We sell pool equipment online to owners of private pools, shipped by parcel and with free returns.
We want a corded robotic pool cleaner that cleans the floor, the walls and the waterline.

1. Volume is 30,000 a year. Ex-works cost is at most 220 euros, floating cable included.
2. It climbs pool walls unaided, works sideways along the waterline, and travels at 10 m/min or more.
3. It draws at least 13 m³/h through its floor intake. It holds 4 litres of debris, up to 1 kg wet, with a washable filter. The owner empties it without turning it over.
4. It is at most 530 mm long, 490 mm wide and 380 mm high, and weighs at most 13 kg dry without the floating cable.
5. It runs from our poolside supply: 29 V DC, 180 W. The lead is 18 m long and 8 mm thick, with plus, minus and data cores of 1 mm². Its plug is sealed on and 21 mm across. Turning must not wind up the lead.
6. It works down to 5 m in chlorinated or salt water, with sand, and lies in the sun between runs. Electrical protection is IP68.
7. Owners lift it out full of water. The grip must take 250 N straight up, and 250 N pulled forward and up at 37 degrees to the robot's base. It must also survive hanging by its cable at 120 N. Water must run out by itself.
8. The packed robot survives a 0.8 m drop.
9. Owners replace worn running and scrubbing parts at home with one cross-head screwdriver, so that the robot need not come back.

The maker is an appliance firm with plastics moulding and assembly lines. Its regular suppliers do castings, sheet metal, machining, extrusions, rubber, foam, springs, motors and electronics.

**Design reasoning**

**What holds it to a wall**

Dry, the robot has a mass of 11.5 kg. Foam floats of 1.2 litres bring it down to 0.8 kg under water, which is 8 N to carry up a wall. I estimate 20 N of suction under the intake skirt and 7 N of reaction from the jet, so 27 N presses it on. The brush fins take about 10 N of that. The treads keep 17 N and need a friction coefficient of 8/17 = 0.47. That is possible on clean tile and doubtful on algae, so it must be tested. A kilogram of wet sand in the basket fills half a litre and adds 5 N, which takes 13/17 = 0.76. If the treads slip then, the robot needs more foam or grippier treads.

A cleaner driven only by its pump's jet would save both drive motors. But its 7 N of thrust would have to climb the wall and turn the brushes as well, so it loses.

**Two motors for everything that rolls**

Wheels alone would leave 364 mm between the axles where a step's edge meets the tub, only 16 mm above the treads. A track on each side puts treads there, and two drives steer it. Each track runs on a front wheel of 42 teeth and a rear wheel of 20.

A 15-tooth pinion drives 60 teeth inside the front wheel. The gearmotor's 104 rpm becomes 26 rpm, and at the 70.5 mm pitch radius that gives 11.5 m/min. The hardest steady case is pivoting dry on tiles, at a friction coefficient of 0.8: 11.5 × 9.81 × 0.8 / 2 = 45 N per track, or 3.2 N m. That equals the drive's rating; its peak is 7.5 N m. Under water the tracks slip well before that. At peak the pinion's shaft carries 7.5/4 = 1.9 N m, and the Oldham coupling is rated at 2.2 N m.

Separate brush motors would add sealed shafts and cost. Instead a 20-tooth gear in the same ring turns each half of the front brush at three times wheel speed. Its fin tips move at 3 × 40.5/70.5 = 1.7 times travel, so they scrub. The track turns the rear wheels, and each carries half of the rear brush. Both brushes are split, because the tracks must be able to turn against each other.

The track is moulded about 10 mm short and stretched on. There is no tensioner to clog with sand, but also no adjustment as the track ages. An endurance run must show whether its teeth begin to skip; if so, it must be moulded shorter.

**One pump for suction, grip and the waterline**

The supply sets the limit. Two 15 W drives, the 110 W pump and the electronics draw 5.8 A, or 29 × 5.8 = 168 W of the 180 W. A second pump for sideways thrust would have 12 W left, and would need its own seals.

So one axial impeller, 76 mm across, does it all. A sleeve round its stream has one window. Shut, it sends all the water out through the lid and presses the robot on. Turned 67 degrees either way, it opens a side arm whose jet, about 2 N by estimate, pushes the robot along the waterline. An underwater servo turns the sleeve through 42 and 21 teeth. It needs 2 × 2 × 67 = 268 of its 270 degrees, so its centre must be set with care.

That push alone is too weak: treads that carry 8 N up a wall won't be dragged sideways by 2 N. Before release, the controller must be made to steer the tracks along the waterline in slanting climbs and descents, which takes longer. The model doesn't include this steering control yet. An open arm may leave the treads only 20 − 10 = 10 N, which takes a friction coefficient above 8/10 = 0.8, so grip tests on a pool wall must show how far the arm may open meanwhile, if at all.

The motor delivers 0.28 N m at 2,800 rpm, which is 82 W, and loses 28 W. An aluminium mount in the pump's stream carries that heat away; a plastic one would hold it in.

**One dry box**

Three sealed motor cans and a board box would mean four closures. The cost aim decides for one housing with one main gasket, and an O-ring at the pump's mount, holding both gearmotors, the pump motor and the board. Each of its three shafts passes two lip seals. The 3.5 mm gasket cord lies in a groove 2.8 mm deep, squeezed by a fifth, under ten screws. At 5 m the water presses the cover on with 0.049 MPa × 116 × 230 mm = 1,300 N, so depth helps this joint. Walls are 4 mm.

The Oldham couplings keep misaligned track frames from loading the seals. A saddle under each gearmotor's tail takes the knock when a parcel is dropped.

**Debris out by the top**

A basket that leaves downward would mean turning over more than 11.5 kg of wet robot. So the lid opens 107 degrees, and the basket lifts out by its handle. Two springs raise it a little when it is nearly empty; full, it stays down. It holds about 4.5 litres. Its bottom drops open for rinsing. The four filter windows total 844 cm², and the pleats in them have about 1,140 cm² of surface. Water enters through a 36 × 160 mm slot and a rubber flap that keeps debris in.

A deck on the pump's duct closes the tub, so the pump draws mostly through the filter: by estimate 15 of its 20 m³/h. The other 5 leak in past it. If a test shows less than 13 m³/h through the intake, those gaps must be closed. Out of the pool, water leaves by a flap on the rear wall. Four 4 mm holes in the floor drain the rest, and leak a little while the pump runs.

**Lifting and the cable**

The handle hooks under a lug on each side frame and is screwed to it. A lift of 250 N puts 125 N into each frame. It reaches the tub through the two front screws, a little over 63 N each, as the grip lies ahead of them.

The lead arrives with its plug on. The plug passes a 30 mm hatch in the deck, and the cable lies in a slot of the hood. Two toothed clamp halves bite 0.5 mm into the jacket on each side and close the hatch. The 120 N pull gives 60 N on each of their two foot screws. A swivel with slip rings is meant to let the robot turn freely. Sealed keyed sockets serve the supply, the status light and the servo.

**Materials for 30,000 a year**

Injection moulding suits nearly everything at this volume. A fabricated metal chassis would need its bosses, ducts and tunnels added one by one, so the cost aim rules it out.

- Tub, track frames, motor housing and pump deck are PP-GF30: stiff, and untroubled by pool water.
- Shells that lie in the sun are ASA.
- Gears, wheels and bushes are acetal, lubricated by water. Chlorine attacks acetal, so they must last in dosed pool water or change material.
- Tracks are TPU, brush sleeves TPE, flaps and gasket pressed EPDM.
- Drive shafts are turned from 316 stainless bar. The pump mount is turned aluminium, anodised. The motor brackets are stamped from galvanised steel and stay in the dry box.

Walls are mostly 2.5 to 3 mm with 1 degree of draft. Four of each track frame's five sockets are slotted, so the frame and the tub may shrink differently.

**Assembly and repair**

The motor unit is built and closed first. Screws inside the tub go in while it is empty. Then follow the motor unit, deck, cable, hood, side frames and handle, and last the brushes, track frames, tracks, basket and lid.

To change a track, the owner unclips the side cover, removes one screw from each wheel and the front wheel's retaining disc, and draws wheels and track off together. Brushes need the front brush gear's screw and five track-frame screws more. All take the same cross-head driver.

**Check against the brief**

- Cost: not costed. Parts, moulds, assembly and floating cable must be priced against the 220 euros before release. The single dry box, the brushes driven by the wheels and the moulded structure serve it.
- Speed: met, 11.5 m/min at rated motor speed.
- Wall climbing: to be tested. Grip on algae, or with a kilogram of wet sand aboard, is the weak point.
- Sideways travel: missed with the side jet alone; to be tested with the tracks steering.
- Flow: to be tested. I estimate 15 m³/h through the intake.
- Debris: volume met, about 4.5 litres; the 1 kg load on the bottom's catch is to be tested.
- Emptying from above: met; the basket, 169 × 228 mm without its guide ribs, passes the deck's 171 × 230 mm opening, which is notched for them.
- Size: met, about 480 × 440 × 335 mm.
- Mass: met, 11.5 kg.
- Supply: met at rated load, 168 W; the controller must ease the pump while a drive is at its limit. Cable winding: the swivel serves it; whether it turns freely under the lead's drag is to be tested.
- IP68 at 5 m, life in chlorine, sand, salt and sun, and self-draining: to be tested.
- Lifting at 250 N both ways, and hanging at 120 N: to be tested.
- Packed drop: to be tested with the carton, which isn't in the model yet and must be designed.
- Home repair: met for the tool, one driver; fitting the stretched track by hand is to be tested.

The lid's stop is still too soft. A 40 N push on the open lid's edge bends lid and hinge well past the stop, so the lid duct's lugs and the bracket's goosenecks must be made stiffer. They should spring back, and that needs a test too.

design.py (build123d, millimetres) builds the pieces and their assembly, and ends with product, the parts list, where each made piece names the folder of its shop programs. Its other words: bodies: what moves as one, the first standing still; joins: how the copies of a body hold; joints: a tree, each at 0 in the pose drawn; stops: copies that meet at the end of a range; couples: gears, screws, belts and cables; rolls: how it runs on the floor; cables: drawn only; order: each copy with the way it comes from, and how far; show: about six seconds of the product at work; along: threaded on before the wire is fixed; limbs: a latch, tab or flap that bends as part of its piece; yearly: how many are made in a year; spec: the ratings, loads, sizes and flows of such a product; drives: what moves each axis; tools: tool points with their payload. Part 1 of 4:

FILE: design.py
"""Corded, tracked pool cleaner. X points forward, Y to the left; x = 0 is the front axle, and heights are measured from the treads."""

from functools import cache
from math import acos, asin, atan2, cos, degrees, hypot, pi, radians, sin, sqrt, tan

from build123d import *


X, Y, Z = Vector(1, 0, 0), Vector(0, 1, 0), Vector(0, 0, 1)
SIDES = (1, -1)  # left, right

# Mouldings
WALL, THIN, GAP, PLAY = 3.0, 2.5, 0.5, 0.3  # walls, the gap at a seam, and the play of a running fit
DRAFT, RIB_DRAFT, SHUT_DRAFT = 1.0, 0.6, 3.5  # of walls, of ribs, and of edges where the mould's halves shut on each other
COVE, ROOT = WALL / 2, 0.8  # inside radii between walls, and at the roots of ribs and bosses
BARB = 0.7
SCREW = dict(d=3.9, pilot=3.2, clear=4.4, boss=8.0, well=9.0)  # thread-forming pan heads, A4
SMALL = dict(d=2.9, pilot=2.4, clear=3.3, boss=6.4, well=7.0)
HOOD_BOSS = dict(boss=8.4, clear=5.2, free=21)  # the hood's tall bosses have a stepped hole
PIN_D, PIN_PRESS, PIN_FREE = 4.0, 3.8, 4.3  # hinge pins, knurled where they are pressed in

# Faces of the body: apex and radii
NOSE_APEX, NOSE_R = (51, 0, 130), 560
FLANK_APEX, FLANK_R = (-235, 192, 275), (740, 1500)  # upright, lengthwise
TAIL_APEX, TAIL_R = (-360, 0, 215), 2200
ROOF_APEX, ROOF_R = (-160, 0, 337), 2200
DECK_APEX, DECK_R = (-215, 0, 309), (330, 860, 950)  # behind the apex, before it, across
SEAM_Z, SEAM_SLOPE = 225, 0.1  # the seam under the hood rises toward the back

# Side frames and handle
TRIM_Y, TRIM_SLOPE = 143, 0.2
FRONT_CORNER_R, REAR_CORNER_R, FRAME_FOOT_R, FRAME_EDGE_R, WINDOW_EDGE_R = 40, 72, 31, 9, 3
FRAME_BOTTOM, FRAME_BAR_TOP, FRAME_DRAFT = 86, 129, 1.5
FRAME_WINDOW = [(15, 40), (12, 150, 150), (-32, 296, 20), (-170, 303, 900), (-319, 299, 52), (-331, 196, 5), (-400, 206), (-400, 40)]
RAIL_VENTS, PILLAR_SEAMS = [(-130, 173), (-214, 175)], [((-30, 60), 276), ((-400, -300), 262)]  # a seam's span along x, and its height
HANDLE_Z, HANDLE_BACK_X, HANDLE_BACK_R, HANDLE_END_X, HANDLE_END_Y = 297, -15, 780, -44, 140
HANDLE_LIP = (1.0, 5.5)  # along its lower edge: proud, high
HANDLE_SCREW_Z, HANDLE_LUG_X, HANDLE_LUG_Y, LUG_Z = 309, -24, 146, (300.6, 317)
TAB_Y, SHELF_Y, SHELVES = 156.5, 156.5, [(-58, 229), (-177, 239), (-293, 239)]  # the frames' tabs; the tub's shelves, which hood and side panels are screwed to

# Panels
PANEL_INSET, VENT_INSET = 2.5, 4.0
SILL_Z, SILL_RISE, SILL_DIP = 114, 0.25, 0.4  # the side panels' lower edge, and their return to the tub
VENT_OUTLINE, VENT_SURROUND = [(30, 168), (-146, 196, 8), (-165, 250), (30, 250)], [(30, 166), (-152, 193, 10), (-173, 252), (30, 252)]
LOUVRE_X, LOUVRE_PITCH, LOUVRE_LEAN, LOUVRES = -143, 14.5, 0.3, 5
INSERT_OUTLINE, INSERT_PROUD, INSERT_CHIN = [(96, 79, 4), (74, 139, 9)], 7, (56, 87)  # the bevel of its lower edge begins at the chin
FLUTES, FLUTE_PITCH, FLUTE_W, FLUTE_Z = 7, 21, 6, (89, 127)
LENS_OUTLINE, LENS_SEAT_X, LENS_SUNK = [(33, 207, 3), (39, 219.5, 1)], 31, 3.5
BADGE = (-42, 42, 149, 200, 5)
REAR_PANEL_Z, REAR_PANEL_TOP, REAR_SLOT = 198, 257, (76, 79, 228, 250, 1.2)

# Hood and lid. Rows: height over the seam, front x, step in at the sides and at the back, front corner radius
HOOD_ROWS = [(0, 43.5, 0, 0, 30), (13, 42, 2.5, 1, 52), (26, 34, 7, 3, 74), (38, 21, 14, 7, 90), (52, -3, 31, 14, 98), (64, -35, 54, 24, 98), (77, -88, 86, 40, 90)]
LID_FRONT_X, LID_STRIP_X, LID_Y = -68, -94, 131
GRILLE, GRILLE_SLATS, GRILLE_SUNK = (-331, -282, 46, 115, 7), 6, 4
LID_HINGE, LID_LUG_Y, GOOSENECK_W, LID_EYE, LID_OPEN = (-352, 0, 266), 40, 30, (8.2, 9), 107  # an eye's diameter and length
HEEL_R, HEEL_W, HEEL_BACK, BEAK_ANGLES = (11.5, 16), 5, 2.2, (34, 52)  # the lid's stop: a heel on each lug swings up under a gooseneck's beak
LID_LUG_T, LID_RIB_H, HINGE_PLATE_Z, HINGE_RIB_Y = 5, 44, (206, 255), (14, 23, 32)  # lugs, plate and ribs carry the stop's load
SCOOP_Z, SCOOP_RAMP = 272, [(-33, 268), (-62, 285)]  # the hollow under the handle leaves the fingers 25; it rises over the manifold
SCOOP_ROWS = [(-78, 74, 6, 86), (40, 40, 60, 190)]  # x, half width of its floor, radius, half width 40 higher
HOOK_Y, HOOK_W, HOOK_Z, HOOK_BARB, THUMB_W, LID_REST_Z = 62, 9.5, 260, 1.5, 18, 271
TRAY = (-336, -143.5, -122, 122, 10)
GROMMET, GROMMET_D = (-47, -106, 277), 16

# Chassis tub
FLOOR_Z, RIM_Z, FRONT_RIM_Z = 16, 250, 229.5
TUB_FRONT, TUB_REAR, TUB_Y, TUB_CORNERS = 9.5, -338, 147, (14, 22)  # at the floor
TUNNEL_GAP = 5
INTAKE, INTAKE_TOP = (36, 160), 40
LEAD_AT = (-20, 211.5)  # where the light's lead passes the front wall
DRAIN_Z, DRAIN_SLOTS, DRAIN_PITCH = (90, 122), 9, 16
WEEP_X, WEEP_Y, WEEP_D = -313, (45, 130), 4  # holes at the back of the floor let out the water that lies under the drain grid
PLUG_D = 5  # holes for the rubber plugs of flaps and skirt

# Running gear
TRACK_TEETH, FRONT_TEETH, REAR_TEETH = 100, 42, 20
AXLE_Z, PITCH_R = 75, 70.5
BELT_IN, BELT_OUT, TOOTH_DEPTH, BEAD = 1.7, 2.0, 4, (2.5, 0.9)  # from the track's pitch line; the bead along each edge
TRACK_Y, WHEEL_Y, WEB_Y, COVER_Y = (176, 216), (176, 210), 194, (211, 220)
TRACK_GRIP, TRACK_STRETCH = 0.3, 4  # the wheels are so much larger, and stand so much further apart, than the free track: 10 mm on its length, 30 N in each run
FLANGE_Y = WHEEL_Y[1] - WALL
TRACK_PITCH = 2 * pi * PITCH_R / FRONT_TEETH
REAR_R = PITCH_R * REAR_TEETH / FRONT_TEETH
REAR_Z = AXLE_Z - PITCH_R + REAR_R
RUN = 364  # between the axles, to the nearest millimetre
RUN_ANGLE = degrees(atan2(AXLE_Z - REAR_Z, RUN))
WHEELBASE = (TRACK_TEETH * TRACK_PITCH - pi * (PITCH_R + REAR_R) - 2 * radians(RUN_ANGLE) * (PITCH_R - REAR_R)) / 2 + TRACK_STRETCH
AXLE, REAR_AXLE = (0, AXLE_Z), (-WHEELBASE, REAR_Z)
AXLE_SPAN = hypot(WHEELBASE, AXLE_Z - REAR_Z)
PLATE_Y, PLATE_R = (171, 174), (63, 27)  # the track frames
STUB_D, HUB_D, STUB_END, KEY_W = 23, 28, 207, 4  # the stub axle, the bush on it, and the key between them
SPIGOT_END, SPIGOT_BOSS, GUIDE_U = 160, 9, (-85, -315)  # the tub's bosses reach into the track frames; the track's guides
SOCKET_SLOT = 1.2  # how much longer than wide a slotted socket is: the 303 mm to the last one scatter by 0.44 each way
COVER_POSTS, COVER_CLIPS, CLIP_W = [(-120, 34), (-120, -34), (-265, 21), (-265, -21)], (-95, -292), 22  # along the line of the axles

# Gears: module 2, 20 degrees, with backlash that passes sand
MODULE, RING_TEETH, PINION_TEETH, BRUSH_TEETH, BACKLASH = 2, 60, 15, 20, 0.4
GEAR_Y, GEAR_WEB_Y = (178, 192), 186
PINION_ANGLE = 135
SHAFT_D, SHAFT_FLATS, COLLAR_D, SHAFT_BUSH_D, SHAFT_BUSH_Y, SHAFT_HOUSING_D = 10, 8, 14, 16, 154, 26
SHAFT_FLOAT = 0.7  # between the drive shaft's collar and its bush, so that the track frame never clamps the coupling
COUPLING_D, COUPLING_Y, COUPLING_HUB, COUPLING_DISC, TENON = 19, 130, 7.6, 7.2, (4.8, 2.8)  # Oldham coupling, size 19

# Brushes
BRUSH_Z, SLEEVE_R, SLEEVE_Y = 39, 25, (9, 145)
# The soft fins reach past the treads and bend as they wipe, with some 10 N of the 35 N that press the robot on under water.
# They are drawn straight, as moulded, so the assembly stands on their tips and its treads are so much over the floor
FIN_PRESS = 1.5
FIN_ROWS, FINS, FIN_TWIST, FIN_SKEW = 12, 5, 10, 26
JOURNAL_D, BUSH_D, BUSH_Y, HEX_AF, STUB_JOURNAL_D, HOLDER_Y = 20, 25, 148.5, 13, 12, 6.5

# Sealed motor unit
POT, POT_Z = (-122, -6, -115, 115, 12), (80, 132)  # outside, at the rim
POT_WALL, COVER_TOP, COVER_FLANGE, PEDESTAL_Z, CORD_D = 4.0, 156, 4.0, 62, 3.5
MOTOR_SHAFT_D, MOTOR_FLAT, SEAL = 8, 7, (22, 7)  # lip seals 8 x 22 x 7
SPIGOT_D, SEAL_Y, PUMP_SEAL_Z = 12, 114, 152
GEARMOTOR_D, GEARMOTOR_Y, GEARMOTOR_PCD = 38, (20, 106), 28
BRACKET_T, BRACKET_R, BRACKET_Z, BRACKET_X, BRACKET_LEG = 1.5, 1.5, 85, (-88, -15), 20
PUMP_X, PUMP_D, PUMP_Z, PUMP_EAR_Y = -85, 58, (48, 146), 36
MOUNT_D, MOUNT_FLANGE, TIE_Y, TIE_LENGTH = 54, (62, 3), 20, 105  # the pump mount, and the motor's two tie bolts
MOUNT_RING, MOUNT_GROOVE = (51, 2), (149.5, 152.3)  # O-ring 51 x 2, squeezed by 22 per cent
BOARD, BOARD_Z, BOARD_T = (-114, -22, 43, 107, 3), 138, 1.6
HEADERS = dict(supply=(-107, 75), pump=(-92, 50), left=(-68, 101), right=(-90, 101), light=(-75, 50), servo=(-62, 78))  # the board's plugs
SACHET, SACHET_AT = (12, 40, 44), (-107, -78)
SOCKETS, SOCKET_THREAD = [(GROMMET[0], -99), (-26, LEAD_AT[0]), (-24, -47)], 16  # supply, status light, diverter
IMPELLER_D, IMPELLER_Z, IMPELLER_PITCH, BLADES, TIP_GAP = 76, (173, 193), 43, 3, 1  # at 0.28 N m it moves 20 m3/h, 15 of them through the intake

# Ducts
DUCT_Z, ARM_X, ARM_Z = (170, 232), (-118, -68), 202
MANIFOLD_R, MANIFOLD_TOP, MANIFOLD_END, MANIFOLD_LEAN, TAB_X = 47, 276, -143.3, 0.22, (-135, -123)
BAY, HANGER_X, HATCH_D = (-315, -143.8, -115, 115, 3), (-312, -124), 30  # the deck's opening, its hooks on the rim, the supply plug's way
DIVERTER_TEETH, SERVO_TEETH, DIVERTER_Z, DIVERTER_WINDOW, DIVERTER_TURN = 42, 21, (201, 236.5), 108, 67
SERVO, SERVO_OFFSET, SERVO_TOP, SERVO_TAB_Z, SERVO_HOLES, SERVO_SHAFT = (20, 40, 36), 10, 228.5, 218, (10, 48), (6, 5)  # standard servo case; shaft and its flats
CLAMP, CLAMP_H, CLAMP_BORE, CLAMP_SCREW_Y, JAW_Z = (17, 31), 20, 7, 10, 12  # half sizes of its plate

# Floats: 1.2 litres in all leave 0.8 kg under water, which bears between the axles
FLOAT, FLOAT_T, FLOAT_PEG_X = (-285, -185, 188, 238, 8), 29, 32
NOSE_FLOAT, BROW_FLOAT, DECK_FLOAT_TOP, BROW_POSTS = (-116, 116, 142, 199, 8), (-27, 10, 134), 265, (-10, 70)
DECK_FLOAT, DECK_FLOAT_AT, DECK_POST_Y = (58, 84, 34), (-105, 97), 22

# Filter basket
BASKET_X, BASKET, BASKET_Z, COLLAR_STEP = -226, (79, 111), (33.5, 214), 9  # centre; half sizes at its foot
WINDOW_Z, WINDOW_W = (62, 200), (190, 116)
PANEL_DEPTH, PANEL_PROUD, PANEL_RIB, PANEL_BARB, PLEAT_PITCH, RAIL_X = 14, 2.2, (2.8, 7.7), 0.8, 7, 66
BAIL_Z, BOTTOM_HINGE, BOTTOM_LUG_Y, CHIMNEY_TOP, LATCH_Z = 221, (-309.6, 0, 31), (90, 97), 78, 47
LATCH_BARB, LATCH_TOP, BAIL_T = 2, 60.5, 4.2
SPRING_Y, SPRING_D, SPRING_WIRE, SPRING_FREE, SPRING_COILS = 99, 14, 0.8, 26, 3
SPRING_FITTED = BASKET_Z[0] - THIN - FLOOR_Z - WALL

# Floating cable
CABLE_D = 8
SWIVEL_AT, BALL_AT = (54, -20, 585), (54, 145, 585)


# ---------------------------------------------------------------- Features that many pieces share
def slope(degrees_):
    return tan(radians(degrees_))


def polar(r, degrees_, centre=(0, 0)):
    return centre[0] + r * cos(radians(degrees_)), centre[1] + r * sin(radians(degrees_))


def side_plane(y):
    """Sketches on it are drawn in (x, z); its normal is -y."""
    return Plane((0, y, 0), x_dir=X, z_dir=-Y)


def front_plane(x):
    """Sketches on it are drawn in (y, z); its normal is +x."""
    return Plane((x, 0, 0), x_dir=Y, z_dir=X)


def level(z):
    return Plane.XY.offset(z)


def outline(corners, grow=0.0):
    """A face from corners (u, v) or (u, v, radius), with all sides moved out by grow."""
    points = [Vector(c[0], c[1]) for c in corners]
    turn = 1 if sum(a.cross(b).Z for a, b in zip(points, points[1:] + points[:1])) > 0 else -1
    ends = []
    for i, corner in enumerate(corners):
        a, b = (points[i] - points[i - 1]).normalized(), (points[(i + 1) % len(points)] - points[i]).normalized()
        out = (a + b).cross(Z) * (turn / (1 + a.dot(b)))
        point, convex = points[i] + out * grow, 1 if a.cross(b).Z * turn > 0 else -1
        r = max(corner[2] + convex * grow, 0.2) if len(corner) > 2 and corner[2] else 0
        run = r * abs(a.cross(b).Z) / (1 + a.dot(b))
        ends.append((point - a * run, point - out * (convex * r) + out.normalized() * (convex * r), point + b * run))
    edges = []
    for (start, middle, end), following in zip(ends, ends[1:] + ends[:1]):
        if (start - end).length > 1e-6:
            edges.append(Edge.make_three_point_arc(start, middle, end))
        if (following[0] - end).length > 1e-6:
            edges.append(Edge.make_line(end, following[0]))
    return Face(Wire(edges))


def rect(u0, u1, v0, v1, r=0):
    return [(u0, v0, r), (u1, v0, r), (u1, v1, r), (u0, v1, r)]


def mirrored(half):
    """The corners of an outline that is symmetric about u = 0."""
    return [*half, *[(-c[0], *c[1:]) for c in reversed(half)]]


def prism(plane, face, length):
    face = face if isinstance(face, Face) else outline(face)
    return Solid.extrude(plane * face, plane.z_dir * length)


def along_x(corners, x0, x1):
    return prism(front_plane(x0), corners, x1 - x0)


def along_y(corners, y0, y1):
    return prism(side_plane(y1), corners, y1 - y0)


def along_z(corners, z0, z1):
    return prism(level(z0), corners, z1 - z0)


def block(x0, x1, y0, y1, z0, z1):
    return along_z(rect(x0, x1, y0, y1), z0, z1)


def tapered(plane, shape, length, draft=DRAFT, grow=0.0):
    """An extrusion that narrows by draft as it leaves the plane. shape: corners, or a function that gives the face grown by so much."""
    face = shape if callable(shape) else lambda g: outline(shape, g)
    wires = [plane.offset(s) * face(grow - abs(s) * slope(draft)).outer_wire() for s in (0, length)]
    return Solid.make_loft(wires, ruled=True)


def turned(profile, at=(0, 0, 0), axis=Z):
    """A solid of revolution from corners (radius, height)."""
    plane = Plane(at, z_dir=axis)
    return Solid.revolve(Plane(at, x_dir=plane.x_dir, z_dir=-plane.y_dir) * outline(profile), 360, Axis(at, axis))


def cone(at, axis, d, length, draft=DRAFT):
    """A round post or hole, d across at its foot, that narrows by draft."""
    return turned([(0, 0), (d / 2, 0), (d / 2 - length * slope(draft), length), (0, length)], at, axis)


def rod(at, axis, d, length):
    return cone(at, axis, d, length, 0)


def rib(plane, a, b, thickness, height, draft=RIB_DRAFT):
    """A wall from a to b that stands on the plane."""
    a, b = Vector(a), Vector(b)
    across = (b - a).normalized().cross(Z) * (thickness / 2)
    return tapered(plane, [tuple(p)[:2] for p in (a - across, b - across, b + across, a + across)], height, draft)


def bosses(fixes, start, length, size=SCREW):
    """Screw bosses that begin start under each screw's head and thicken toward their root."""
    return [cone(Vector(at) + way * start, way, size["boss"], length, -RIB_DRAFT) for at, way in fixes]


def pilots(fixes, start, reach, size=SCREW):
    """Pilot holes with a lead-in, down to reach under each screw's head; reach may depend on the screw's place."""
    r = size["pilot"] / 2
    ends = [reach(*at) if callable(reach) else reach for at, _ in fixes]
    return [turned([(0, start - 0.4), (r + 0.8, start - 0.4), (r, start + 0.4), (r - (end - start) * slope(RIB_DRAFT), end), (0, end)], at, way) for (at, way), end in zip(fixes, ends)]


def clearances(fixes, through, size=SCREW):
    return [rod(Vector(at) - way, way, size["clear"], through + 2) for at, way in fixes]


def wells(fixes, depth, size=SCREW):
    """Room for the screws' heads and the driver."""
    return [cone(at, -way, size["well"], depth, -DRAFT) for at, way in fixes]


def rubber_plug(at, way, through):
    """A mushroom that is pulled through a hole in a wall and springs open behind it."""
    r = PLUG_D / 2
    return turned([(0, -0.5), (r - 0.15, -0.5), (r - 0.15, through + 0.1), (r + BARB, through + 0.1), (r + BARB, through + 0.9), (1.2, through + 3.5), (0, through + 3.5)], at, way)


def twin_circles(front_r, rear_r, span=AXLE_SPAN):
    """The outline round both axles, with the front axle at the origin and the rear one on -u."""
    lean = degrees(asin((front_r - rear_r) / span))
    rear = (-span, 0)
    a, b, c, d = polar(front_r, -90 - lean), polar(front_r, 90 + lean), polar(rear_r, 90 + lean, rear), polar(rear_r, -90 - lean, rear)
    return Face(Wire([Edge.make_three_point_arc(a, (front_r, 0), b), Edge.make_line(b, c), Edge.make_three_point_arc(c, (rear[0] - rear_r, 0), d), Edge.make_line(d, a)]))


def toothed(teeth, flank_):
    """A wheel's outline with a tooth on +u. flank_: (radius, half angle) from root to tip; the last three lie on an arc."""
    edges = []
    for k in range(teeth):
        mid = 360 * k / teeth
        up, down = [polar(r, mid - a) for r, a in flank_], [polar(r, mid + a) for r, a in reversed(flank_)]
        if len(flank_) == 2:
            edges += [Edge.make_line(*up), Edge.make_line(up[-1], down[0]), Edge.make_line(*down)]
        else:
            edges += [Edge.make_line(*up[:2])] * (len(up) - 3) + [Edge.make_three_point_arc(*up[-3:]), Edge.make_line(up[-1], down[0]), Edge.make_three_point_arc(*down[:3])]
            edges += [Edge.make_line(*down[-2:])] * (len(up) - 3)
        edges.append(Edge.make_line(down[-1], polar(flank_[0][0], mid + 360 / teeth - flank_[0][1])))
    return Face(Wire(edges))


def involute(teeth, low, high, thicker):
    """A function for tapered(): involute teeth from low under the pitch circle to high over it."""
    pitch_r = MODULE * teeth / 2
    base_r = pitch_r * cos(radians(20))
    roll = lambda r: tan(acos(base_r / r)) - acos(base_r / r)

    def face(grow):
        half = lambda r: degrees((pi * MODULE / 4 + thicker / 2) / pitch_r + roll(pitch_r) - roll(r) + grow / base_r)
        root, tip = pitch_r - low + grow, pitch_r + high + grow
        start = max(root, base_r + 0.1)
        flank_ = [(r, half(r)) for r in (start, (start + tip) / 2, tip)]
        return toothed(teeth, [(root, half(start))] * (root < start) + flank_)

    return face


def hexagon(across_flats):
    return [polar(across_flats / sqrt(3), 60 * k) for k in range(6)]


def flatted(d, x0, x1, foot, floor):
    """A blind bore along z with its flats at x0 and x1; it has these sizes at its floor and opens by its draft."""
    return cone((0, 0, floor), -Z, d, floor - foot, -RIB_DRAFT) & tapered(level(floor), rect(x0, x1, -d, d), foot - floor, -RIB_DRAFT)


def inside_corners(part, where=lambda at: True):
    """The sharp inside edges of part whose middles lie where."""
    sides = {}
    for face in part.faces():
        for edge in face.edges():
            sides.setdefault(edge, []).append(face)
    turn = lambda edge, first, second: first.normal_at(edge @ 0.5).cross(second.normal_at(edge @ 0.5)).dot(edge % 0.5)
    return [edge for edge, faces in sides.items() if len(faces) == 2 and where(edge @ 0.5) and turn(edge, *faces) < -0.3]


def on_level(axis, *heights):
    """For inside_corners(): at one of these heights along the axis."""
    return lambda at: any(abs(at.dot(axis) - height) < 0.01 for height in heights)


def handed(part, side):
    return part if side > 0 else mirror(part, Plane.XZ, mode=Mode.PRIVATE)


# ---------------------------------------------------------------- The outer forms that the shells are cut from
def bulge(plane, r_x, r_y, inset, span, angle, depth, r_back=None):
    """All that lies under a face with its apex at the plane's origin, curved by r_x (r_back behind the apex) along the plane's x and by r_y along its y."""
    on = lambda u, r: (u, -r + sqrt((r - inset) ** 2 - u * u))
    back, front = on(span[0], r_back or r_x), on(span[1], r_x)
    with BuildPart() as form:
        with BuildSketch(plane * Pos(0, 0, -r_y) * Rot(-angle, 0, 0) * Pos(0, 0, r_y) * Rot(90, 0, 0)):
            with BuildLine():
                if r_back:
                    ThreePointArc(back, on(span[0] / 2, r_back), (0, -inset))
                    ThreePointArc((0, -inset), on(span[1] / 2, r_x), front)
                else:
                    ThreePointArc(back, (0, -inset), front)
                Polyline(front, (span[1], -depth), (span[0], -depth), back)
            make_face()
        revolve(axis=Axis(plane.from_local_coords((0, 0, -r_y)), plane.x_dir), revolution_arc=2 * angle)
    return form.part


@cache
def nose(inset):
    return bulge(Plane(NOSE_APEX, x_dir=Z, z_dir=X), NOSE_R, NOSE_R, inset, (-100, 260), 80, 520)


@cache
def flank(inset):
    return bulge(Plane(FLANK_APEX, x_dir=Z, z_dir=Y), *FLANK_R, inset, (-230, 110), 15, 300)


@cache
def tail(inset):
    return bulge(Plane(TAIL_APEX, x_dir=Z, z_dir=-X), TAIL_R, TAIL_R, inset, (-200, 200), 10, 500)


@cache
def roof(inset):
    return bulge(Plane(ROOF_APEX, x_dir=X, z_dir=Z), ROOF_R, ROOF_R, inset, (-300, 300), 10, 350)


@cache
def deck(inset):
    return bulge(Plane(DECK_APEX, x_dir=X, z_dir=Z), *DECK_R[1:], inset, (-170, 290), 16, 200, DECK_R[0])


def seam_z(x):
    return SEAM_Z - SEAM_SLOPE * x


def seam_plane(above=0.0):
    return Plane((0, 0, SEAM_Z + above), x_dir=(1, 0, -SEAM_SLOPE), z_dir=(SEAM_SLOPE, 0, 1))


def trim_y(z):
    """The side frames end inboard on a plane that leans outward."""
    return TRIM_Y + TRIM_SLOPE * (z - SEAM_Z)


def nose_x(y, z, inset=0.0):
    return NOSE_APEX[0] - NOSE_R + sqrt((NOSE_R - inset) ** 2 - y * y - (z - NOSE_APEX[2]) ** 2)


def tail_x(y, z, inset=0.0):
    return TAIL_APEX[0] + TAIL_R - sqrt((TAIL_R - inset) ** 2 - y * y - (z - TAIL_APEX[2]) ** 2)


def torus_drop(across, along, radii, inset):
    return radii[1] - sqrt((radii[1] - radii[0] + sqrt((radii[0] - inset) ** 2 - across**2)) ** 2 - along**2)


def flank_y(x, z, inset=0.0):
    return FLANK_APEX[1] - torus_drop(z - FLANK_APEX[2], x - FLANK_APEX[0], FLANK_R, inset)


def deck_z(x, y, inset=0.0):
    return DECK_APEX[2] - torus_drop(x - DECK_APEX[0], y, (DECK_R[x > DECK_APEX[0]], DECK_R[2]), inset)


def between(part, first, second):
    """The edges of part that lie on both forms."""
    on = lambda form, edge: all(form.shell().distance_to(edge @ t) < 0.02 for t in (0.25, 0.6))
    return [e for e in part.edges() if on(first, e) and on(second, e)]


@cache
def cage(inset):
    """Nose, roof and tail with their two round corners: the side frames and the handle lie on it."""
    with BuildPart() as form:
        add(along_y([(-380, 70), (80, 70), (80, 360), (-380, 360)], -215, 215))
        for face in (nose, roof, tail):
            add(face(inset), mode=Mode.INTERSECT)
        fillet(between(form.part, nose(inset), roof(inset)), FRONT_CORNER_R - inset)
        fillet(between(form.part, tail(inset), roof(inset)), REAR_CORNER_R - inset)
    return form.part


@cache
def arch_hull(inset):
    """The left side frame before its window is cut."""
    floor = along_x([(40, FRAME_BOTTOM + inset - 2), (240, FRAME_BOTTOM + inset + 3), (240, 380), (40, 380)], -400, 100)
    with BuildPart() as form:
        add(cage(inset))
        add(floor, mode=Mode.INTERSECT)
        add(flank(inset), mode=Mode.INTERSECT)
        fillet(between(form.part, floor, flank(inset)), FRAME_FOOT_R - inset)
        fillet(between(form.part, nose(inset), flank(inset)), FRAME_EDGE_R - inset)
    return form.part


@cache
def arch(inset):
    """The left side frame as a full solid."""
    window = tapered(side_plane(200), FRAME_WINDOW, 180, FRAME_DRAFT, inset)
    with BuildPart() as form:
        add(arch_hull(inset))
        add(window, mode=Mode.SUBTRACT)
        if inset < 1 or inset == WALL:
            fillet(min(between(form.part, window, flank(inset)), key=lambda e: -e.center().Z), WINDOW_EDGE_R if inset < 1 else COVE)
    return form.part


def hood_contour(above, front, side, rear, corner, inset):
    """A level of the hood, parallel to the seam."""
    half = lambda x: flank_y(x, seam_z(x), PANEL_INSET) - side - inset
    stretch = hypot(1, SEAM_SLOPE)
    x0, x1 = front - inset, tail_x(0, seam_z(TAIL_APEX[0])) + rear + inset
    xf, xr = x0 - half(x0 - 30) ** 2 / (2 * NOSE_R), x1 + half(x1) ** 2 / (2 * TAIL_R)
    points = [(xf, -half(xf)), (x0, 0), (xf, half(xf)), (-170, half(-170)), (xr, half(xr)), (x1, 0), (xr, -half(xr)), (-170, -half(-170))]
    points = [(x * stretch, y) for x, y in points + points[:1]]
    face = Face(Wire([Edge.make_three_point_arc(*points[i : i + 3]) for i in (0, 2, 4, 6)]))
    face = face.fillet_2d(corner - inset, [v for v in face.vertices() if v.X > -170])
    return seam_plane(above - inset + GAP / 2) * face.outer_wire()


@cache
def crown(depth):
    """Hood and lid as one solid, depth under their outer face."""
    levels = [hood_contour(*row, 0.8 * depth) for row in HOOD_ROWS]
    with BuildPart() as form:
        add([Solid.make_loft(levels[a:b]) for a, b in ((0, 2), (1, 4), (3, None))])
        add(deck(depth), mode=Mode.INTERSECT)
    return form.part


def tub_y(z, inset=0.0):
    return TUB_Y + (z - FLOOR_Z) * slope(DRAFT) - inset


def tub_front(z, inset=0.0):
    return TUB_FRONT + (z - FLOOR_Z) * slope(DRAFT) - inset


def tub_rear(z, inset=0.0):
    return TUB_REAR - (z - FLOOR_Z) * slope(DRAFT) + inset


def tunnel_x(axle, way, z):
    """The upright wall behind the front brush (way = 1), or before the rear one."""
    return axle[0] - way * (axle[1] + TUNNEL_GAP + (axle[1] - z) * slope(DRAFT))


def tunnel(axle, way):
    top = 2 * axle[1] + TUNNEL_GAP
    return [(tunnel_x(axle, way, 0), 0), (tunnel_x(axle, way, top), top, axle[1] + TUNNEL_GAP), (axle[0] + way * 80, top + 2), (axle[0] + way * 80, 0)]


def tub_plan(grow):
    return outline([(x, y, r) for x, r, ys in ((TUB_FRONT, TUB_CORNERS[0], (-TUB_Y, TUB_Y)), (TUB_REAR, TUB_CORNERS[1], (TUB_Y, -TUB_Y))) for y in ys], grow)


@cache
def tub_form(inset):
    with BuildPart() as form:
        add(tapered(level(FLOOR_Z + inset), tub_plan, RIM_Z, -DRAFT, inset * (slope(DRAFT) - 1)))
        add([along_y(outline(tunnel(axle, way), inset), -200, 200) for axle, way in ((BRUSH_AXLE, 1), (REAR_AXLE, -1))], mode=Mode.SUBTRACT)
        fillet(form.faces().sort_by(Axis.Z)[0].edges().filter_by(Axis.X), 8 - inset)
    return form.part


def under_seam(grow=0.0):
    return prism(seam_plane(grow - GAP / 2), rect(-500, 100, -300, 300), -300)


# ---------------------------------------------------------------- Axes and screws. A fix is the seat of a screw's head and the way its shank points
BRUSH_SPAN = MODULE * (RING_TEETH - BRUSH_TEETH) / 2
BRUSH_ANGLE = -degrees(asin((AXLE_Z - BRUSH_Z) / BRUSH_SPAN))
BRUSH_AXLE = polar(BRUSH_SPAN, BRUSH_ANGLE, AXLE)
DRIVE_AXLE = polar(MODULE * (RING_TEETH - PINION_TEETH) / 2, PINION_ANGLE, AXLE)
SEAT = WALL + 0.025  # a head on a drafted wall bears with its edge first


def from_side(points, y):
    return [((x, y, z), -Y) for x, z in points]


def in_front(points):
    return [((tub_front(z, SEAT), s * y, z), X) for y, z in points for s in SIDES]


def upright(points, z, way):
    return [((x, y, z), Z * way) for x, y in points]


def paired(points):
    return [(x, s * y) for x, y in points for s in SIDES]


def both(fixes):
    return [*fixes, *[((at[0], -at[1], at[2]), Vector(way.X, -way.Y, way.Z)) for at, way in fixes]]


FRAME_FIXES = from_side([(-22, 174), (-22, 213), (-310, 218)], TAB_Y + WALL)
PLATE_FIXES = from_side([(-10, 112), (-43, 62), (-142, 82), (-222, 56), (-306, 46)], SPIGOT_END + WALL)
FRONT_FIXES, INSERT_FIXES = in_front([(70, 152), (100, 190)]), in_front([(52, 105)])
REAR_FIXES = [((tub_rear(z, SEAT), s * y, z), -X) for y, z in ((50, 220), (110, 214)) for s in SIDES]
HOLDER_FIXES = [upright([(tunnel_x(axle, way, FLOOR_Z) - way * u, 0) for u in (14, 28)], FLOOR_Z - 4, 1) for axle, way in ((BRUSH_AXLE, 1), (REAR_AXLE, -1))]
HOOD_FIXES = [((x, s * SHELF_Y, z - WALL), Z) for x, z in SHELVES for s in SIDES]  # through the vent's or panel's tongue and the tub's shelf
HANDLE_FIXES = [((x, s * y, HANDLE_SCREW_Z), X) for x, y in ((-6, 32), (HANDLE_LUG_X - THIN, HANDLE_LUG_Y)) for s in SIDES]
LINER_FIXES = [((x, trim_y(z) + 3.2, z), Y) for x, z in ((-7, 262), (-85, 313), (-185, 316), (-280, 311))]
LIGHT_FIXES = [((LENS_SEAT_X - 3.5, s * 47, 210), X) for s in SIDES]
HINGE_FIXES = [((TAIL_APEX[0] + 0.8, s * 14, 238), X) for s in SIDES]
TRAY_FIXES = upright(paired([(-170, 109), (-262, 109)]), 280, 1)  # outside the basket's rim
STRIP_FIXES = upright(paired([(LID_STRIP_X - 10, 92)]), LID_REST_Z, 1)
POT_FIXES = upright(paired([(-48, 70), (-106, 70)]), PEDESTAL_Z - WALL, 1)
EAR = 9  # the cover's screws stand this far outside the housing's wall
CORNER_EAR = (POT[4] + EAR) / sqrt(2) - POT[4]
EARS = [(POT[1] + EAR, 36, 0), (POT[1] + CORNER_EAR, POT[3] + CORNER_EAR, 45), (-68, POT[3] + EAR, 90), (POT[0] - CORNER_EAR, POT[3] + CORNER_EAR, 135), (POT[0] - EAR, 36, 180)]  # and the way each points
COVER_FIXES = upright(paired([ear[:2] for ear in EARS]), POT_Z[1] + COVER_FLANGE, -1)
BRACKET_FIXES = upright([(x, GEARMOTOR_Y[1] - 12) for x in (-60, -80)], BRACKET_Z + BRACKET_T, -1)
GEARMOTOR_HOLES = [polar(GEARMOTOR_PCD / 2, a) for a in (90, 210, 330)]
GEARMOTOR_FIXES = [((DRIVE_AXLE[0] + u, GEARMOTOR_Y[1] + BRACKET_T, DRIVE_AXLE[1] - v), -Y) for u, v in GEARMOTOR_HOLES]
TIE_FIXES = upright(paired([(PUMP_X, TIE_Y)]), PUMP_Z[0], 1)
BOARD_FIXES = upright([(x, y) for x in (BOARD[0] + 5, BOARD[1] - 5) for y in (BOARD[2] + 5, BOARD[3] - 5)], BOARD_Z - BOARD_T, 1)
DUCT_FIXES = upright(paired([(-48, 38)]), DUCT_Z[0] + WALL, -1)
SERVO_X = PUMP_X + MODULE * (DIVERTER_TEETH + SERVO_TEETH) / 2
SERVO_FIXES = upright([(SERVO_X + s * SERVO_HOLES[0] / 2, SERVO_OFFSET + t * SERVO_HOLES[1] / 2) for s in SIDES for t in SIDES], SERVO_TAB_Z, 1)
CLAMP_FOOT = (9, 25)
CLAMP_FIXES = upright([(GROMMET[0] + s * CLAMP_FOOT[0], GROMMET[1] + s * CLAMP_FOOT[1]) for s in SIDES], DUCT_Z[1] + WALL, -1)
JAW_FIXES = [((GROMMET[0] + s * 4, GROMMET[1] - s * CLAMP_SCREW_Y, DUCT_Z[1] + JAW_Z), -X * s) for s in SIDES]
SKIRT_PLUGS = paired([(BASKET_X + s * 27, y) for s in SIDES for y in (36, 108)])
DRAIN_PLUGS = [(y, DRAIN_Z[1] + 10) for y in (-60, -20, 20, 60)]
FLAP_PLUGS = [(BASKET_X - INTAKE[0] / 2 + 2, y) for y in (-60, 0, 60)]


# ---------------------------------------------------------------- Chassis
INTAKE_SLOT = rect(BASKET_X - INTAKE[0] / 2, BASKET_X + INTAKE[0] / 2, -INTAKE[1] / 2, INTAKE[1] / 2, 4)


def over_rim():
    """The rim is low behind the front panel, and notched for the pump duct's arms."""
    notch = [(ARM_X[1] + 2, RIM_Z), (ARM_X[1], ARM_Z, 5), (ARM_X[0], ARM_Z, 5), (ARM_X[0] - 2, RIM_Z)]
    return along_y([(60, FRONT_RIM_Z), (-14, FRONT_RIM_Z), (-22, RIM_Z), *notch, (-400, RIM_Z), (-400, 300), (60, 300)], -220, 220)


def lead_notch():
    y, z = LEAD_AT
    foot, top = z - 2.3, FRONT_RIM_Z + 1
    mouth = 2.3 + (top - foot) * slope(SHUT_DRAFT)
    return along_x([(y - 2.3, foot, 2), (y + 2.3, foot, 2), (y + mouth, top), (y - mouth, top)], TUB_FRONT - 5, TUB_FRONT + 10)


def drain_slots(x0, x1):
    return [along_x(rect(y - 5.5, y + 5.5, *DRAIN_Z, 3), x0, x1) for y in (DRAIN_PITCH * (k - (DRAIN_SLOTS - 1) / 2) for k in range(DRAIN_SLOTS))]


def tub_side_features():
    """On the left wall: bosses for the side frame, spigots for the track frame, and forked shelves for the hood."""
    posts = [cone(Vector(at) - Y * WALL, -Y, SPIGOT_BOSS, at[1] - WALL - tub_y(at[2], 1), -RIB_DRAFT) for at, _ in FRAME_FIXES + PLATE_FIXES]
    shelves = [tapered(side_plane(tub_y(z, 1)), rect(x - 8, x + 8, z - 0.07, z + WALL + 0.07), tub_y(z, 1) - SHELF_Y - 6, RIB_DRAFT) for x, z in SHELVES]
    webs = [along_x([(TUB_Y + 3, z + 1), (SHELF_Y + 5, z + 1), (TUB_Y + 3, RIM_Z - 0.5)], x + s * 6.6 - 1.1, x + s * 6.6 + 1.1) for x, z in SHELVES for s in SIDES]
    return posts + shelves + webs


def tub_side_holes():
    """In the left wall. The track frame's bearing housing centres in the large one."""
    shaft = rod((DRIVE_AXLE[0], TUB_Y - 4, DRIVE_AXLE[1]), Y, SHAFT_HOUSING_D + 0.1, 10)
    r = SCREW["clear"] / 2
    forks = [along_z(rect(x - r, x + r, SHELF_Y - r, SHELF_Y + 12, r - 0.2), z - 1, z + WALL + 1) for x, z in SHELVES]
    return [shaft, *forks, *pilots(FRAME_FIXES, WALL, 15), *pilots(PLATE_FIXES, WALL, 14.2)]


def tub_front_holes():
    return clearances(FRONT_FIXES + INSERT_FIXES, WALL)


def tub_rear_holes():
    plugs = [rod((tub_rear(z, WALL + 1), y, z), -X, PLUG_D, WALL + 2) for y, z in DRAIN_PLUGS]
    return clearances(REAR_FIXES, WALL) + plugs + drain_slots(TUB_REAR - 4, TUB_REAR + 3)


def make_chassis():
    """The tub that carries everything: brush tunnels, intake, basket guides and drain grid."""
    floor = FLOOR_Z + WALL
    with BuildPart() as tub:
        add(tub_form(0))
        add(tub_form(WALL), mode=Mode.SUBTRACT)
        fillet(inside_corners(tub.part), COVE)
        add([over_rim(), lead_notch()], mode=Mode.SUBTRACT)
        add([handed(feature, s) for feature in tub_side_features() for s in SIDES])
        fillet(inside_corners(tub.part, lambda at: at.Z < SHELVES[0][1] - 1), ROOT)
        add([cone((x, y, floor - 1), Z, SCREW["boss"] + 0.6, 11) for (x, y, _), _ in HOLDER_FIXES[0] + HOLDER_FIXES[1]])
        # Intake collar, pedestals of the motor unit, spring posts and basket guides
        add(tapered(level(floor - 1), INTAKE_SLOT, INTAKE_TOP - floor + 1, DRAFT, WALL))
        add([cone((x, y, floor - 1), Z, 18, PEDESTAL_Z - floor + 1, 1.5) for (x, y, _), _ in POT_FIXES])
        fillet(inside_corners(tub.part, on_level(Z, floor)), COVE)
        for x, s in paired([(BASKET_X + way * RAIL_X + half * 3.3, 1) for way in SIDES for half in SIDES]):
            guide = rib(level(floor - 1), (x, s * (BASKET[1] + 3.3)), (x, s * (TUB_Y + 10)), 3.3, 64)
            lead_in = along_x([(s * 100, 56), (s * 160, 100), (s * 100, 100)], x - 5, x + 5)
            add((guide - lead_in) & tub_form(1.5))
        fillet(inside_corners(tub.part, lambda at: at.Z < 100), ROOT)
        grip, seat = SPRING_D / 2 - SPRING_WIRE + 0.1, SPRING_FITTED - PLAY  # the posts carry the basket when a clogged filter presses it down
        add([turned([(0, -1), (grip, -1), (grip, 2), (grip - 0.6, 3), (grip - 0.8, seat), (0, seat)], (BASKET_X, s * SPRING_Y, floor)) for s in SIDES])
        add(tapered(level(FLOOR_Z - 1), INTAKE_SLOT, INTAKE_TOP, DRAFT), mode=Mode.SUBTRACT)
        add([cone(at, -Z, 10.2, PEDESTAL_Z, -1.5) for at, _ in POT_FIXES], mode=Mode.SUBTRACT)
        add([cone((BASKET_X, s * SPRING_Y, floor + seat + 1), -Z, 7, seat + 1) for s in SIDES], mode=Mode.SUBTRACT)
        add([rod((x, y, FLOOR_Z - 1), Z, PLUG_D, WALL + 2) for x, y in SKIRT_PLUGS] + clearances(POT_FIXES, WALL) + pilots(HOLDER_FIXES[0] + HOLDER_FIXES[1], 4, 14.5), mode=Mode.SUBTRACT)
        add([rod((WEEP_X, s * y, FLOOR_Z - 1), Z, WEEP_D, WALL + 2) for y in WEEP_Y for s in SIDES], mode=Mode.SUBTRACT)
        add([handed(hole, s) for hole in tub_side_holes() for s in SIDES] + tub_front_holes() + tub_rear_holes(), mode=Mode.SUBTRACT)
    return tub.part


def make_skirt():
    """Slit lips that draw the suction along the floor."""
    base, reach, lip = FLOOR_Z - 2, 126, 10
    with BuildPart() as skirt:
        add(tapered(level(FLOOR_Z), rect(BASKET_X - 36, BASKET_X + 36, -reach, reach, 3), -2))
        add(along_z(rect(BASKET_X - 19, BASKET_X + 19, -86, 86, 6), 0, 20), mode=Mode.SUBTRACT)
        add([rib(level(base + 0.5), (BASKET_X + s * 34, 24.5 * k + 0.7), (BASKET_X + s * 34, 24.5 * (k + 1) - 0.7), 2, -lip, 1.5) for s in SIDES for k in range(-5, 5)])
        add([rib(level(base + 0.5), (BASKET_X - 31, s * (reach - 2)), (BASKET_X + 31, s * (reach - 2)), 2, -lip, 1.5) for s in SIDES])
        add([rubber_plug((x, y, FLOOR_Z), Z, WALL) for x, y in SKIRT_PLUGS])
    return skirt.part


def make_drain_flap():
    """Suction holds it on the drain grid; out of the pool the water pushes it open. Its back is on z = 0, its plugs on y = 0."""
    with BuildPart() as flap:
        with BuildSketch():
            add(outline(rect(-78, 78, DRAIN_Z[0] - DRAIN_PLUGS[0][1] - 6, 7, 5)))
        extrude(amount=2)
        add([rubber_plug((y, 0, 0), -Z, WALL) for y, _ in DRAIN_PLUGS])
    return flap.part


def make_float():
    """Closed-cell foam between tub and side panel: it sets the trim."""
    half_x, half_z = (FLOAT[1] - FLOAT[0]) / 2, (FLOAT[3] - FLOAT[2]) / 2
    with BuildPart() as foam:
        add(tapered(Plane.XY, rect(-half_x, half_x, -half_z, half_z, FLOAT[4]), FLOAT_T, 2))
        fillet(foam.faces().sort_by(Axis.Z)[-1].edges(), 4)
        add([cone((s * FLOAT_PEG_X, 0, -1), Z, SCREW["boss"] - 0.6, FLOAT_T + 2, -RIB_DRAFT) for s in SIDES], mode=Mode.SUBTRACT)
    return foam.part


def make_nose_float():
    """Between tub and front panel, on the panel's bosses."""
    with BuildPart() as foam:
        add(tapered(front_plane(tub_front(NOSE_FLOAT[3])), rect(*NOSE_FLOAT), 40, 2))
        add(nose(WALL + 1), mode=Mode.INTERSECT)
        add([cone(at, way, SCREW["boss"] - 0.6, 50, -RIB_DRAFT) for at, way in FRONT_FIXES], mode=Mode.SUBTRACT)
    return foam.part


# ---------------------------------------------------------------- Side frames and handle
def frame_edge(grow=0.0):
    """Front view of the left frame's inner edge, which runs round the front panel."""
    rise = 1.7  # the bar's top leans 3 degrees for the mould
    return [(60, FRAME_BAR_TOP - rise + grow), (trim_y(FRAME_BAR_TOP) - grow, FRAME_BAR_TOP + rise + grow, 24 - grow), (trim_y(350) - grow, 350)]


def insert_shape(grow):
    return outline(mirrored(INSERT_OUTLINE), grow)


def handle_lug(grow=0.0):
    """The outside of a channel that is open to the front; the handle's floor hooks under it, and its boss lies in it."""
    section = [(HANDLE_LUG_X - 0.4, LUG_Z[0] - 0.4), (HANDLE_LUG_X + 21, LUG_Z[0] - 0.4), (HANDLE_LUG_X + 12, LUG_Z[1]), (HANDLE_LUG_X - 0.4, LUG_Z[1])]
    return tapered(side_plane(190), section, 190 - HANDLE_LUG_Y + 7, RIB_DRAFT, grow)


def lug_hollow():
    return tapered(side_plane(HANDLE_LUG_Y - 8), rect(HANDLE_LUG_X + WALL - 0.12, 20, HANDLE_SCREW_Z - 5, HANDLE_SCREW_Z + 5), -50, RIB_DRAFT)


FRAME_TABS = [[(-30, 165, 3), (-14, 165), (12, 190), (8, 221, 5), (-30, 221, 3)], rect(-334, -302.5, 209, 239, 5)]  # under the side panels
TAB_RIBS = [((-26, 166.6), (-14.6, 166.6)), ((-15.6, 165.8), (9, 189.4)), ((-28, 181), (0, 181)), ((-28, 194), (4, 194)), ((-28, 206), (0, 206)), ((-26, 219.4), (-4, 219.4))]


def tab_ribs():
    """They stiffen the front tab; their roots leave room for the tub's bosses."""
    with BuildPart() as ribs:
        add([along_y(outline(FRAME_TABS[0], 5), TAB_Y, TAB_Y + 1), *[rib(side_plane(TAB_Y + 1), a, b, 2.6, 5) for a, b in TAB_RIBS]])
        fillet(inside_corners(ribs.part, on_level(Y, TAB_Y)), 0.6)
        add(along_y(FRAME_TABS[0], 100, 200), mode=Mode.INTERSECT)
    return ribs.part


def rail_vents():
    return [rod((x, y, 323), Z, 4, 20) for x, y in RAIL_VENTS]


def frame_rooms():
    """What the frame leaves to the front panel and the hood, the insert, the track, and the tub's corners."""
    clear_y, edge = tub_y(RIM_Z) + 1.4, frame_edge()
    inboard = along_x([(edge[0][0], 40), *edge, (edge[-1][0], 380), (-10, 380), (-10, 40)], -420, 100)
    corners = [tapered(side_plane(clear_y), plan, clear_y - 100, -SHUT_DRAFT) for plan in ([(-60, 130), (19, 130), (-2, 232), (-60, 232)], rect(-346, -280, 150, 256))]
    track = tapered(side_plane(165), [(-60, 60), (17.2, 60), (18.2, 138.6), (-60, 138.6)], 115, -SHUT_DRAFT)
    return [inboard, along_x(insert_shape(GAP), 0, 80), track, *corners]


def pillar_seams():
    return [block(*span, 100, 220, z - 0.5, z + 0.5) - arch(1) for span, z in PILLAR_SEAMS]


def make_side_frame(side=1):
    """Front pillar, rail and rear pillar in one channel, open inboard."""
    with BuildPart() as frame:
        add(arch(0))
        add(arch(WALL), mode=Mode.SUBTRACT)
        add(frame_rooms() + pillar_seams(), mode=Mode.SUBTRACT)
        # Tabs under the side panel, the handle's lug, and bosses for the liner
        add([along_y(corners, TAB_Y, TAB_Y + WALL) - arch(WALL / 2) for corners in FRAME_TABS])
        fillet([e for e in inside_corners(frame.part, on_level(Y, TAB_Y, TAB_Y + WALL)) if e.length > 25], ROOT)
        add(tab_ribs() - arch(WALL / 2))
        add([(handle_lug() - lug_hollow()) & arch_hull(WALL / 2), *[boss & flank(WALL / 2) for boss in bosses(LINER_FIXES, 2.3, 30, SMALL)]])
        add(clearances(FRAME_FIXES, WALL) + pilots(LINER_FIXES, 2.3, lambda x, y, z: flank_y(x, z, WALL) - y - 0.5, SMALL), mode=Mode.SUBTRACT)
        add(clearances(HANDLE_FIXES[2:3], 6), mode=Mode.SUBTRACT)
        add(rail_vents(), mode=Mode.SUBTRACT)
    return handed(frame.part, side)


def inside_trim(grow):
    return along_x([(trim_y(200) + grow, 200), (trim_y(370) + grow, 370), (0, 370), (0, 200)], -400, 100)

def make_frame_liner(side=1):
    """Closes the channel where it stands clear of the hood."""
    with BuildPart() as liner:
        add(inside_trim(THIN) - inside_trim(0))
        add(arch(WALL + PLAY), mode=Mode.INTERSECT)
        add(along_y([(60, 234), (-150, 234), (-150, 258), (-400, 258), (-400, 360), (60, 360)], 100, 200), mode=Mode.INTERSECT)
        add([cone(Vector(at) + Y * 2.3, -Y, 10.6, 8, -DRAFT) - inside_trim(1) for at, _ in LINER_FIXES])
        add([handle_lug(PLAY), Pos(6, 0, 0) * handle_lug(PLAY), *wells(LINER_FIXES, 8, SMALL), *clearances(LINER_FIXES, 2.3, SMALL)], mode=Mode.SUBTRACT)
    return handed(liner.part, side)


def handle_back(forward):
    """All that lies behind the handle, whose back is an arc in plan."""
    x = lambda y: HANDLE_BACK_X + forward - HANDLE_BACK_R + sqrt(HANDLE_BACK_R**2 - y * y)
    rim = [Edge.make_three_point_arc((x(200), -200), (x(0), 0), (x(200), 200)), *Wire.make_polygon([(x(200), 200), (-99, 200), (-99, -200), (x(200), -200)], close=False).edges()]
    return along_z(Face(Wire(rim)), 265, 365)


HANDLE_PLAN = [(60, 162), (-99, 183), (-99, -183), (60, -162)]


def behind_handle():
    """The handle's back edge, with the pads that lie on the frames, and a notch that lets the air out."""
    # The notch runs on through the floor, where it drains the handle and clears the gate of its back
    pad = along_z([(0, HANDLE_END_Y - 14), (HANDLE_END_X, HANDLE_END_Y + 10), (HANDLE_END_X, 210), (0, 210)], HANDLE_Z + 12, 380) + block(-120, 0, 158, 210, 260, 380)
    return [handle_back(0) - pad - handed(pad, -1), block(-120, HANDLE_END_X, -210, 210, 260, 370), along_z(rect(HANDLE_BACK_X - 5, HANDLE_BACK_X + 5, -4, 4, 2), HANDLE_Z - 1, 370)]


def make_handle():
    """A channel open to the back; its ends lie over the frames' corners."""
    outer, inner = cage(-WALL - 0.2), cage(-0.2)
    with BuildPart() as handle:
        add(outer)
        add(along_z(HANDLE_PLAN, HANDLE_Z, 350), mode=Mode.INTERSECT)
        fillet([e for e in handle.edges() if e.center().X > -10 and abs(e.center().Z - HANDLE_Z) < 0.01 and abs(e.center().Y) < 1], 2)
        lip = along_y([(-20, HANDLE_Z + 1.6), (60, HANDLE_Z + 0.4), (60, HANDLE_Z + HANDLE_LIP[1] - 1), (-20, HANDLE_Z + HANDLE_LIP[1] + 1)], -200, 200)
        add(lip & cage(-WALL - 0.2 - HANDLE_LIP[0]) & along_z(outline(HANDLE_PLAN, -0.5), HANDLE_Z, 350))
        add(inner, mode=Mode.SUBTRACT)
        # The floor runs into the front wall with a cove
        over_floor = along_y([(-99, HANDLE_Z + WALL - 0.9), (60, HANDLE_Z + WALL + 0.9), (60, 360), (-99, 360)], -190, 190)
        hollow = cage(-0.25) & over_floor
        hollow = hollow.fillet(COVE, [e for e in hollow.edges() if e.center().X > -20 and e.bounding_box().max.Z < HANDLE_Z + 2 * WALL])
        floor = along_y([(-99, HANDLE_Z + 1.5), (60, HANDLE_Z - 0.3), (60, HANDLE_Z + 2 * WALL), (-99, HANDLE_Z + 2 * WALL)], -200, 200)
        add((floor & along_z([(60, 157), (-99, 155), (-99, -155), (60, -157)], 280, 350) & cage(-1.2)) - hollow)
        add([boss & cage(-WALL / 2) for boss in bosses(HANDLE_FIXES[:2], THIN, 45) + bosses(HANDLE_FIXES[2:], THIN + WALL, 45)])
        # Webs tie floor and roof at the middle bosses and beside each frame's lug, and carry the end bosses
        webs = [(x + WALL + 1, y) for (x, y, _), _ in HANDLE_FIXES[:2]] + paired([(HANDLE_LUG_X + WALL + 1, HANDLE_LUG_Y - 9)])
        add([rib(front_plane(x), (y, HANDLE_Z + 1.8), (y, 345), 1.8, 40, -RIB_DRAFT) & cage(-WALL / 2) & block(-99, 99, -199, 199, HANDLE_Z + 1.5, 350) for x, y in webs])
        add([rib(front_plane(HANDLE_LUG_X + WALL + 1.5), (s * (HANDLE_LUG_Y - 9), HANDLE_SCREW_Z), (s * (HANDLE_LUG_Y + 10), HANDLE_SCREW_Z), 1.8, 40, -RIB_DRAFT) & cage(-WALL / 2) for s in SIDES])
        add(behind_handle(), mode=Mode.SUBTRACT)
        add([pilot & cage(0.2) for pilot in pilots(HANDLE_FIXES[:2], THIN, 36) + pilots(HANDLE_FIXES[2:], THIN + WALL, 36)], mode=Mode.SUBTRACT)
    return handle.part


def make_handle_back():
    between_frames = along_x(mirrored([(trim_y(HANDLE_Z) - GAP, HANDLE_Z + WALL + 0.3), (trim_y(350) - GAP, 350)]), -99, 60)
    with BuildPart() as back:
        add([handle_back(THIN + 0.2), handle_back(12) & rib(front_plane(HANDLE_END_X + 10), (-120, HANDLE_SCREW_Z + 10), (120, HANDLE_SCREW_Z + 10), 2.6, 40)])
        add([cone(Vector(at) + X * THIN, -X, 13.4, 14, -DRAFT) for at, _ in HANDLE_FIXES[:2]])
        fillet(inside_corners(back.part), ROOT)
        add([cone(Vector(at) + X * THIN, -X, 13.4, 14, -DRAFT) for at, _ in HANDLE_FIXES[2:]])
        add([handle_back(0.2), *wells(HANDLE_FIXES, 16), *clearances(HANDLE_FIXES, THIN)], mode=Mode.SUBTRACT)
        add(between_frames, mode=Mode.INTERSECT)
        add(cage(0.1), mode=Mode.INTERSECT)
    return back.part


# ---------------------------------------------------------------- Panels
def make_front_panel():
    edge = frame_edge(GAP)
    slot = mirrored([LENS_OUTLINE[0], (LENS_OUTLINE[1][0] + 5, 230)])
    with BuildPart() as panel:
        add(nose(0))
        add(nose(WALL), mode=Mode.SUBTRACT)
        add(along_x(mirrored(edge), 0, 80), mode=Mode.INTERSECT)
        add(under_seam(), mode=Mode.INTERSECT)
        add([along_x(insert_shape(GAP), 0, 80), along_x(outline(slot, PLAY), 0, 80), tapered(front_plane(nose_x(0, slot[0][1]) - 3), slot, 6, -40), along_x(rect(*BADGE), 0, 80) - nose(0.6)], mode=Mode.SUBTRACT)
        add([(boss & nose(WALL / 2)) - tub_form(0) for boss in bosses(FRONT_FIXES, WALL - 0.2, 50) + bosses(LIGHT_FIXES, 3.5, 30, SMALL)])
        to_wall = lambda x, y, z: nose_x(y, z, WALL) - x - 0.5
        add(pilots(FRONT_FIXES, WALL, to_wall) + pilots(LIGHT_FIXES, 3.5, to_wall, SMALL), mode=Mode.SUBTRACT)
    return panel.part


def make_ribbed_insert():
    """The fluted bumper under the front panel."""
    back = NOSE_APEX[0] - 16
    skin = lambda inset, shape=insert_shape: tapered(front_plane(back), shape, 30, 4, -inset) & nose(inset - INSERT_PROUD)
    hollow = skin(3.4, [(y, z, max(r, 5.5)) for y, z, r in mirrored(INSERT_OUTLINE)])
    hollow = hollow.fillet(ROOT, hollow.faces().filter_by(GeomType.SPHERE).edges())
    chin = lambda inset: prism(Plane((INSERT_CHIN[0], 0, INSERT_CHIN[1]), z_dir=(0.6, 0, -0.8)).offset(-inset), rect(-150, 150, -150, 150), 40)
    with BuildPart() as insert:
        add(skin(0))
        chamfer(insert.faces().filter_by(GeomType.SPHERE).sort_by(SortBy.AREA)[-1].edges(), 2)
        add([chin(0), (Pos(-1, 0, 0) * hollow + hollow) - chin(3.2), nose(WALL + 1)], mode=Mode.SUBTRACT)
        flutes = [rect(y - FLUTE_W / 2, y + FLUTE_W / 2, *FLUTE_Z, 2.5) for y in (FLUTE_PITCH * (k - (FLUTES - 1) / 2) for k in range(FLUTES))]
        add([along_x(flute, back, 80) - nose(1.9 - INSERT_PROUD) for flute in flutes], mode=Mode.SUBTRACT)
        add([(boss & nose(2.6 - INSERT_PROUD)) - tub_form(0) for boss in bosses(INSERT_FIXES, WALL - 0.2, 55)])
        add(pilots(INSERT_FIXES, WALL + 5, 43) + [cone(at, way, SCREW["clear"] + 0.4, WALL + 5, RIB_DRAFT) for at, way in INSERT_FIXES], mode=Mode.SUBTRACT)
    return insert.part


def make_light_lens():
    """The window of the status light."""
    shape = mirrored(LENS_OUTLINE)
    with BuildPart() as lens:
        add(tapered(front_plane(LENS_SEAT_X - 2), shape, 20) & nose(LENS_SUNK))
        add(along_x(rect(-53, 53, 204, 218, 4), LENS_SEAT_X - 2, LENS_SEAT_X))
        add([tapered(front_plane(LENS_SEAT_X - 3), [(y, z, 3.2) for y, z, _ in shape], 20, DRAFT, -2) & nose(LENS_SUNK + 2), *clearances(LIGHT_FIXES, 4, SMALL)], mode=Mode.SUBTRACT)
        fillet(inside_corners(lens.part, lambda at: at.X > LENS_SEAT_X + 1), ROOT)
    return lens.part


def make_light_module():
    with BuildPart() as module:
        add([along_x(rect(-52, 52, 205, 218, 4), LENS_SEAT_X - 3.5, LENS_SEAT_X - 2), along_x(rect(-38, 38, 206, 217, 3), LENS_SEAT_X - 10, LENS_SEAT_X - 3)])
        add(clearances(LIGHT_FIXES, 2, SMALL), mode=Mode.SUBTRACT)
    return module.part


def in_frame_window(grow=0.0):
    return along_y(outline(FRAME_WINDOW[:5] + [(-333, 179), (-333, 40)], grow - GAP - 1.4), 100, 220)


def over_sill(up):
    return prism(Plane((0, 188, SILL_Z + up), z_dir=(SILL_RISE, -SILL_DIP, 1)), rect(-600, 600, -600, 600), 400)


def side_panel_rooms():
    """For the tub, the track frame, whose rim holds the panel's lower edge, and the driver of the hood's screws."""
    tub = along_x([(0, 60), (tub_y(60) + PLAY, 60), (tub_y(300) + PLAY, 300), (0, 300)], -400, 100)
    notches = [along_z([(x - 6, 140), (x + 6, 140), (x + 4.6, y + 5, 4), (x - 4.6, y + 5, 4)], 100, FLOAT[2]) for (x, y, _), _ in HOOD_FIXES[2::2]]
    return [tub, tapered(side_plane(172), [(50, 141), (-12, 141), (-22, 125), (-80, 125), (-80, 60), (50, 60)], 72, -SHUT_DRAFT, 0.1), *notches]
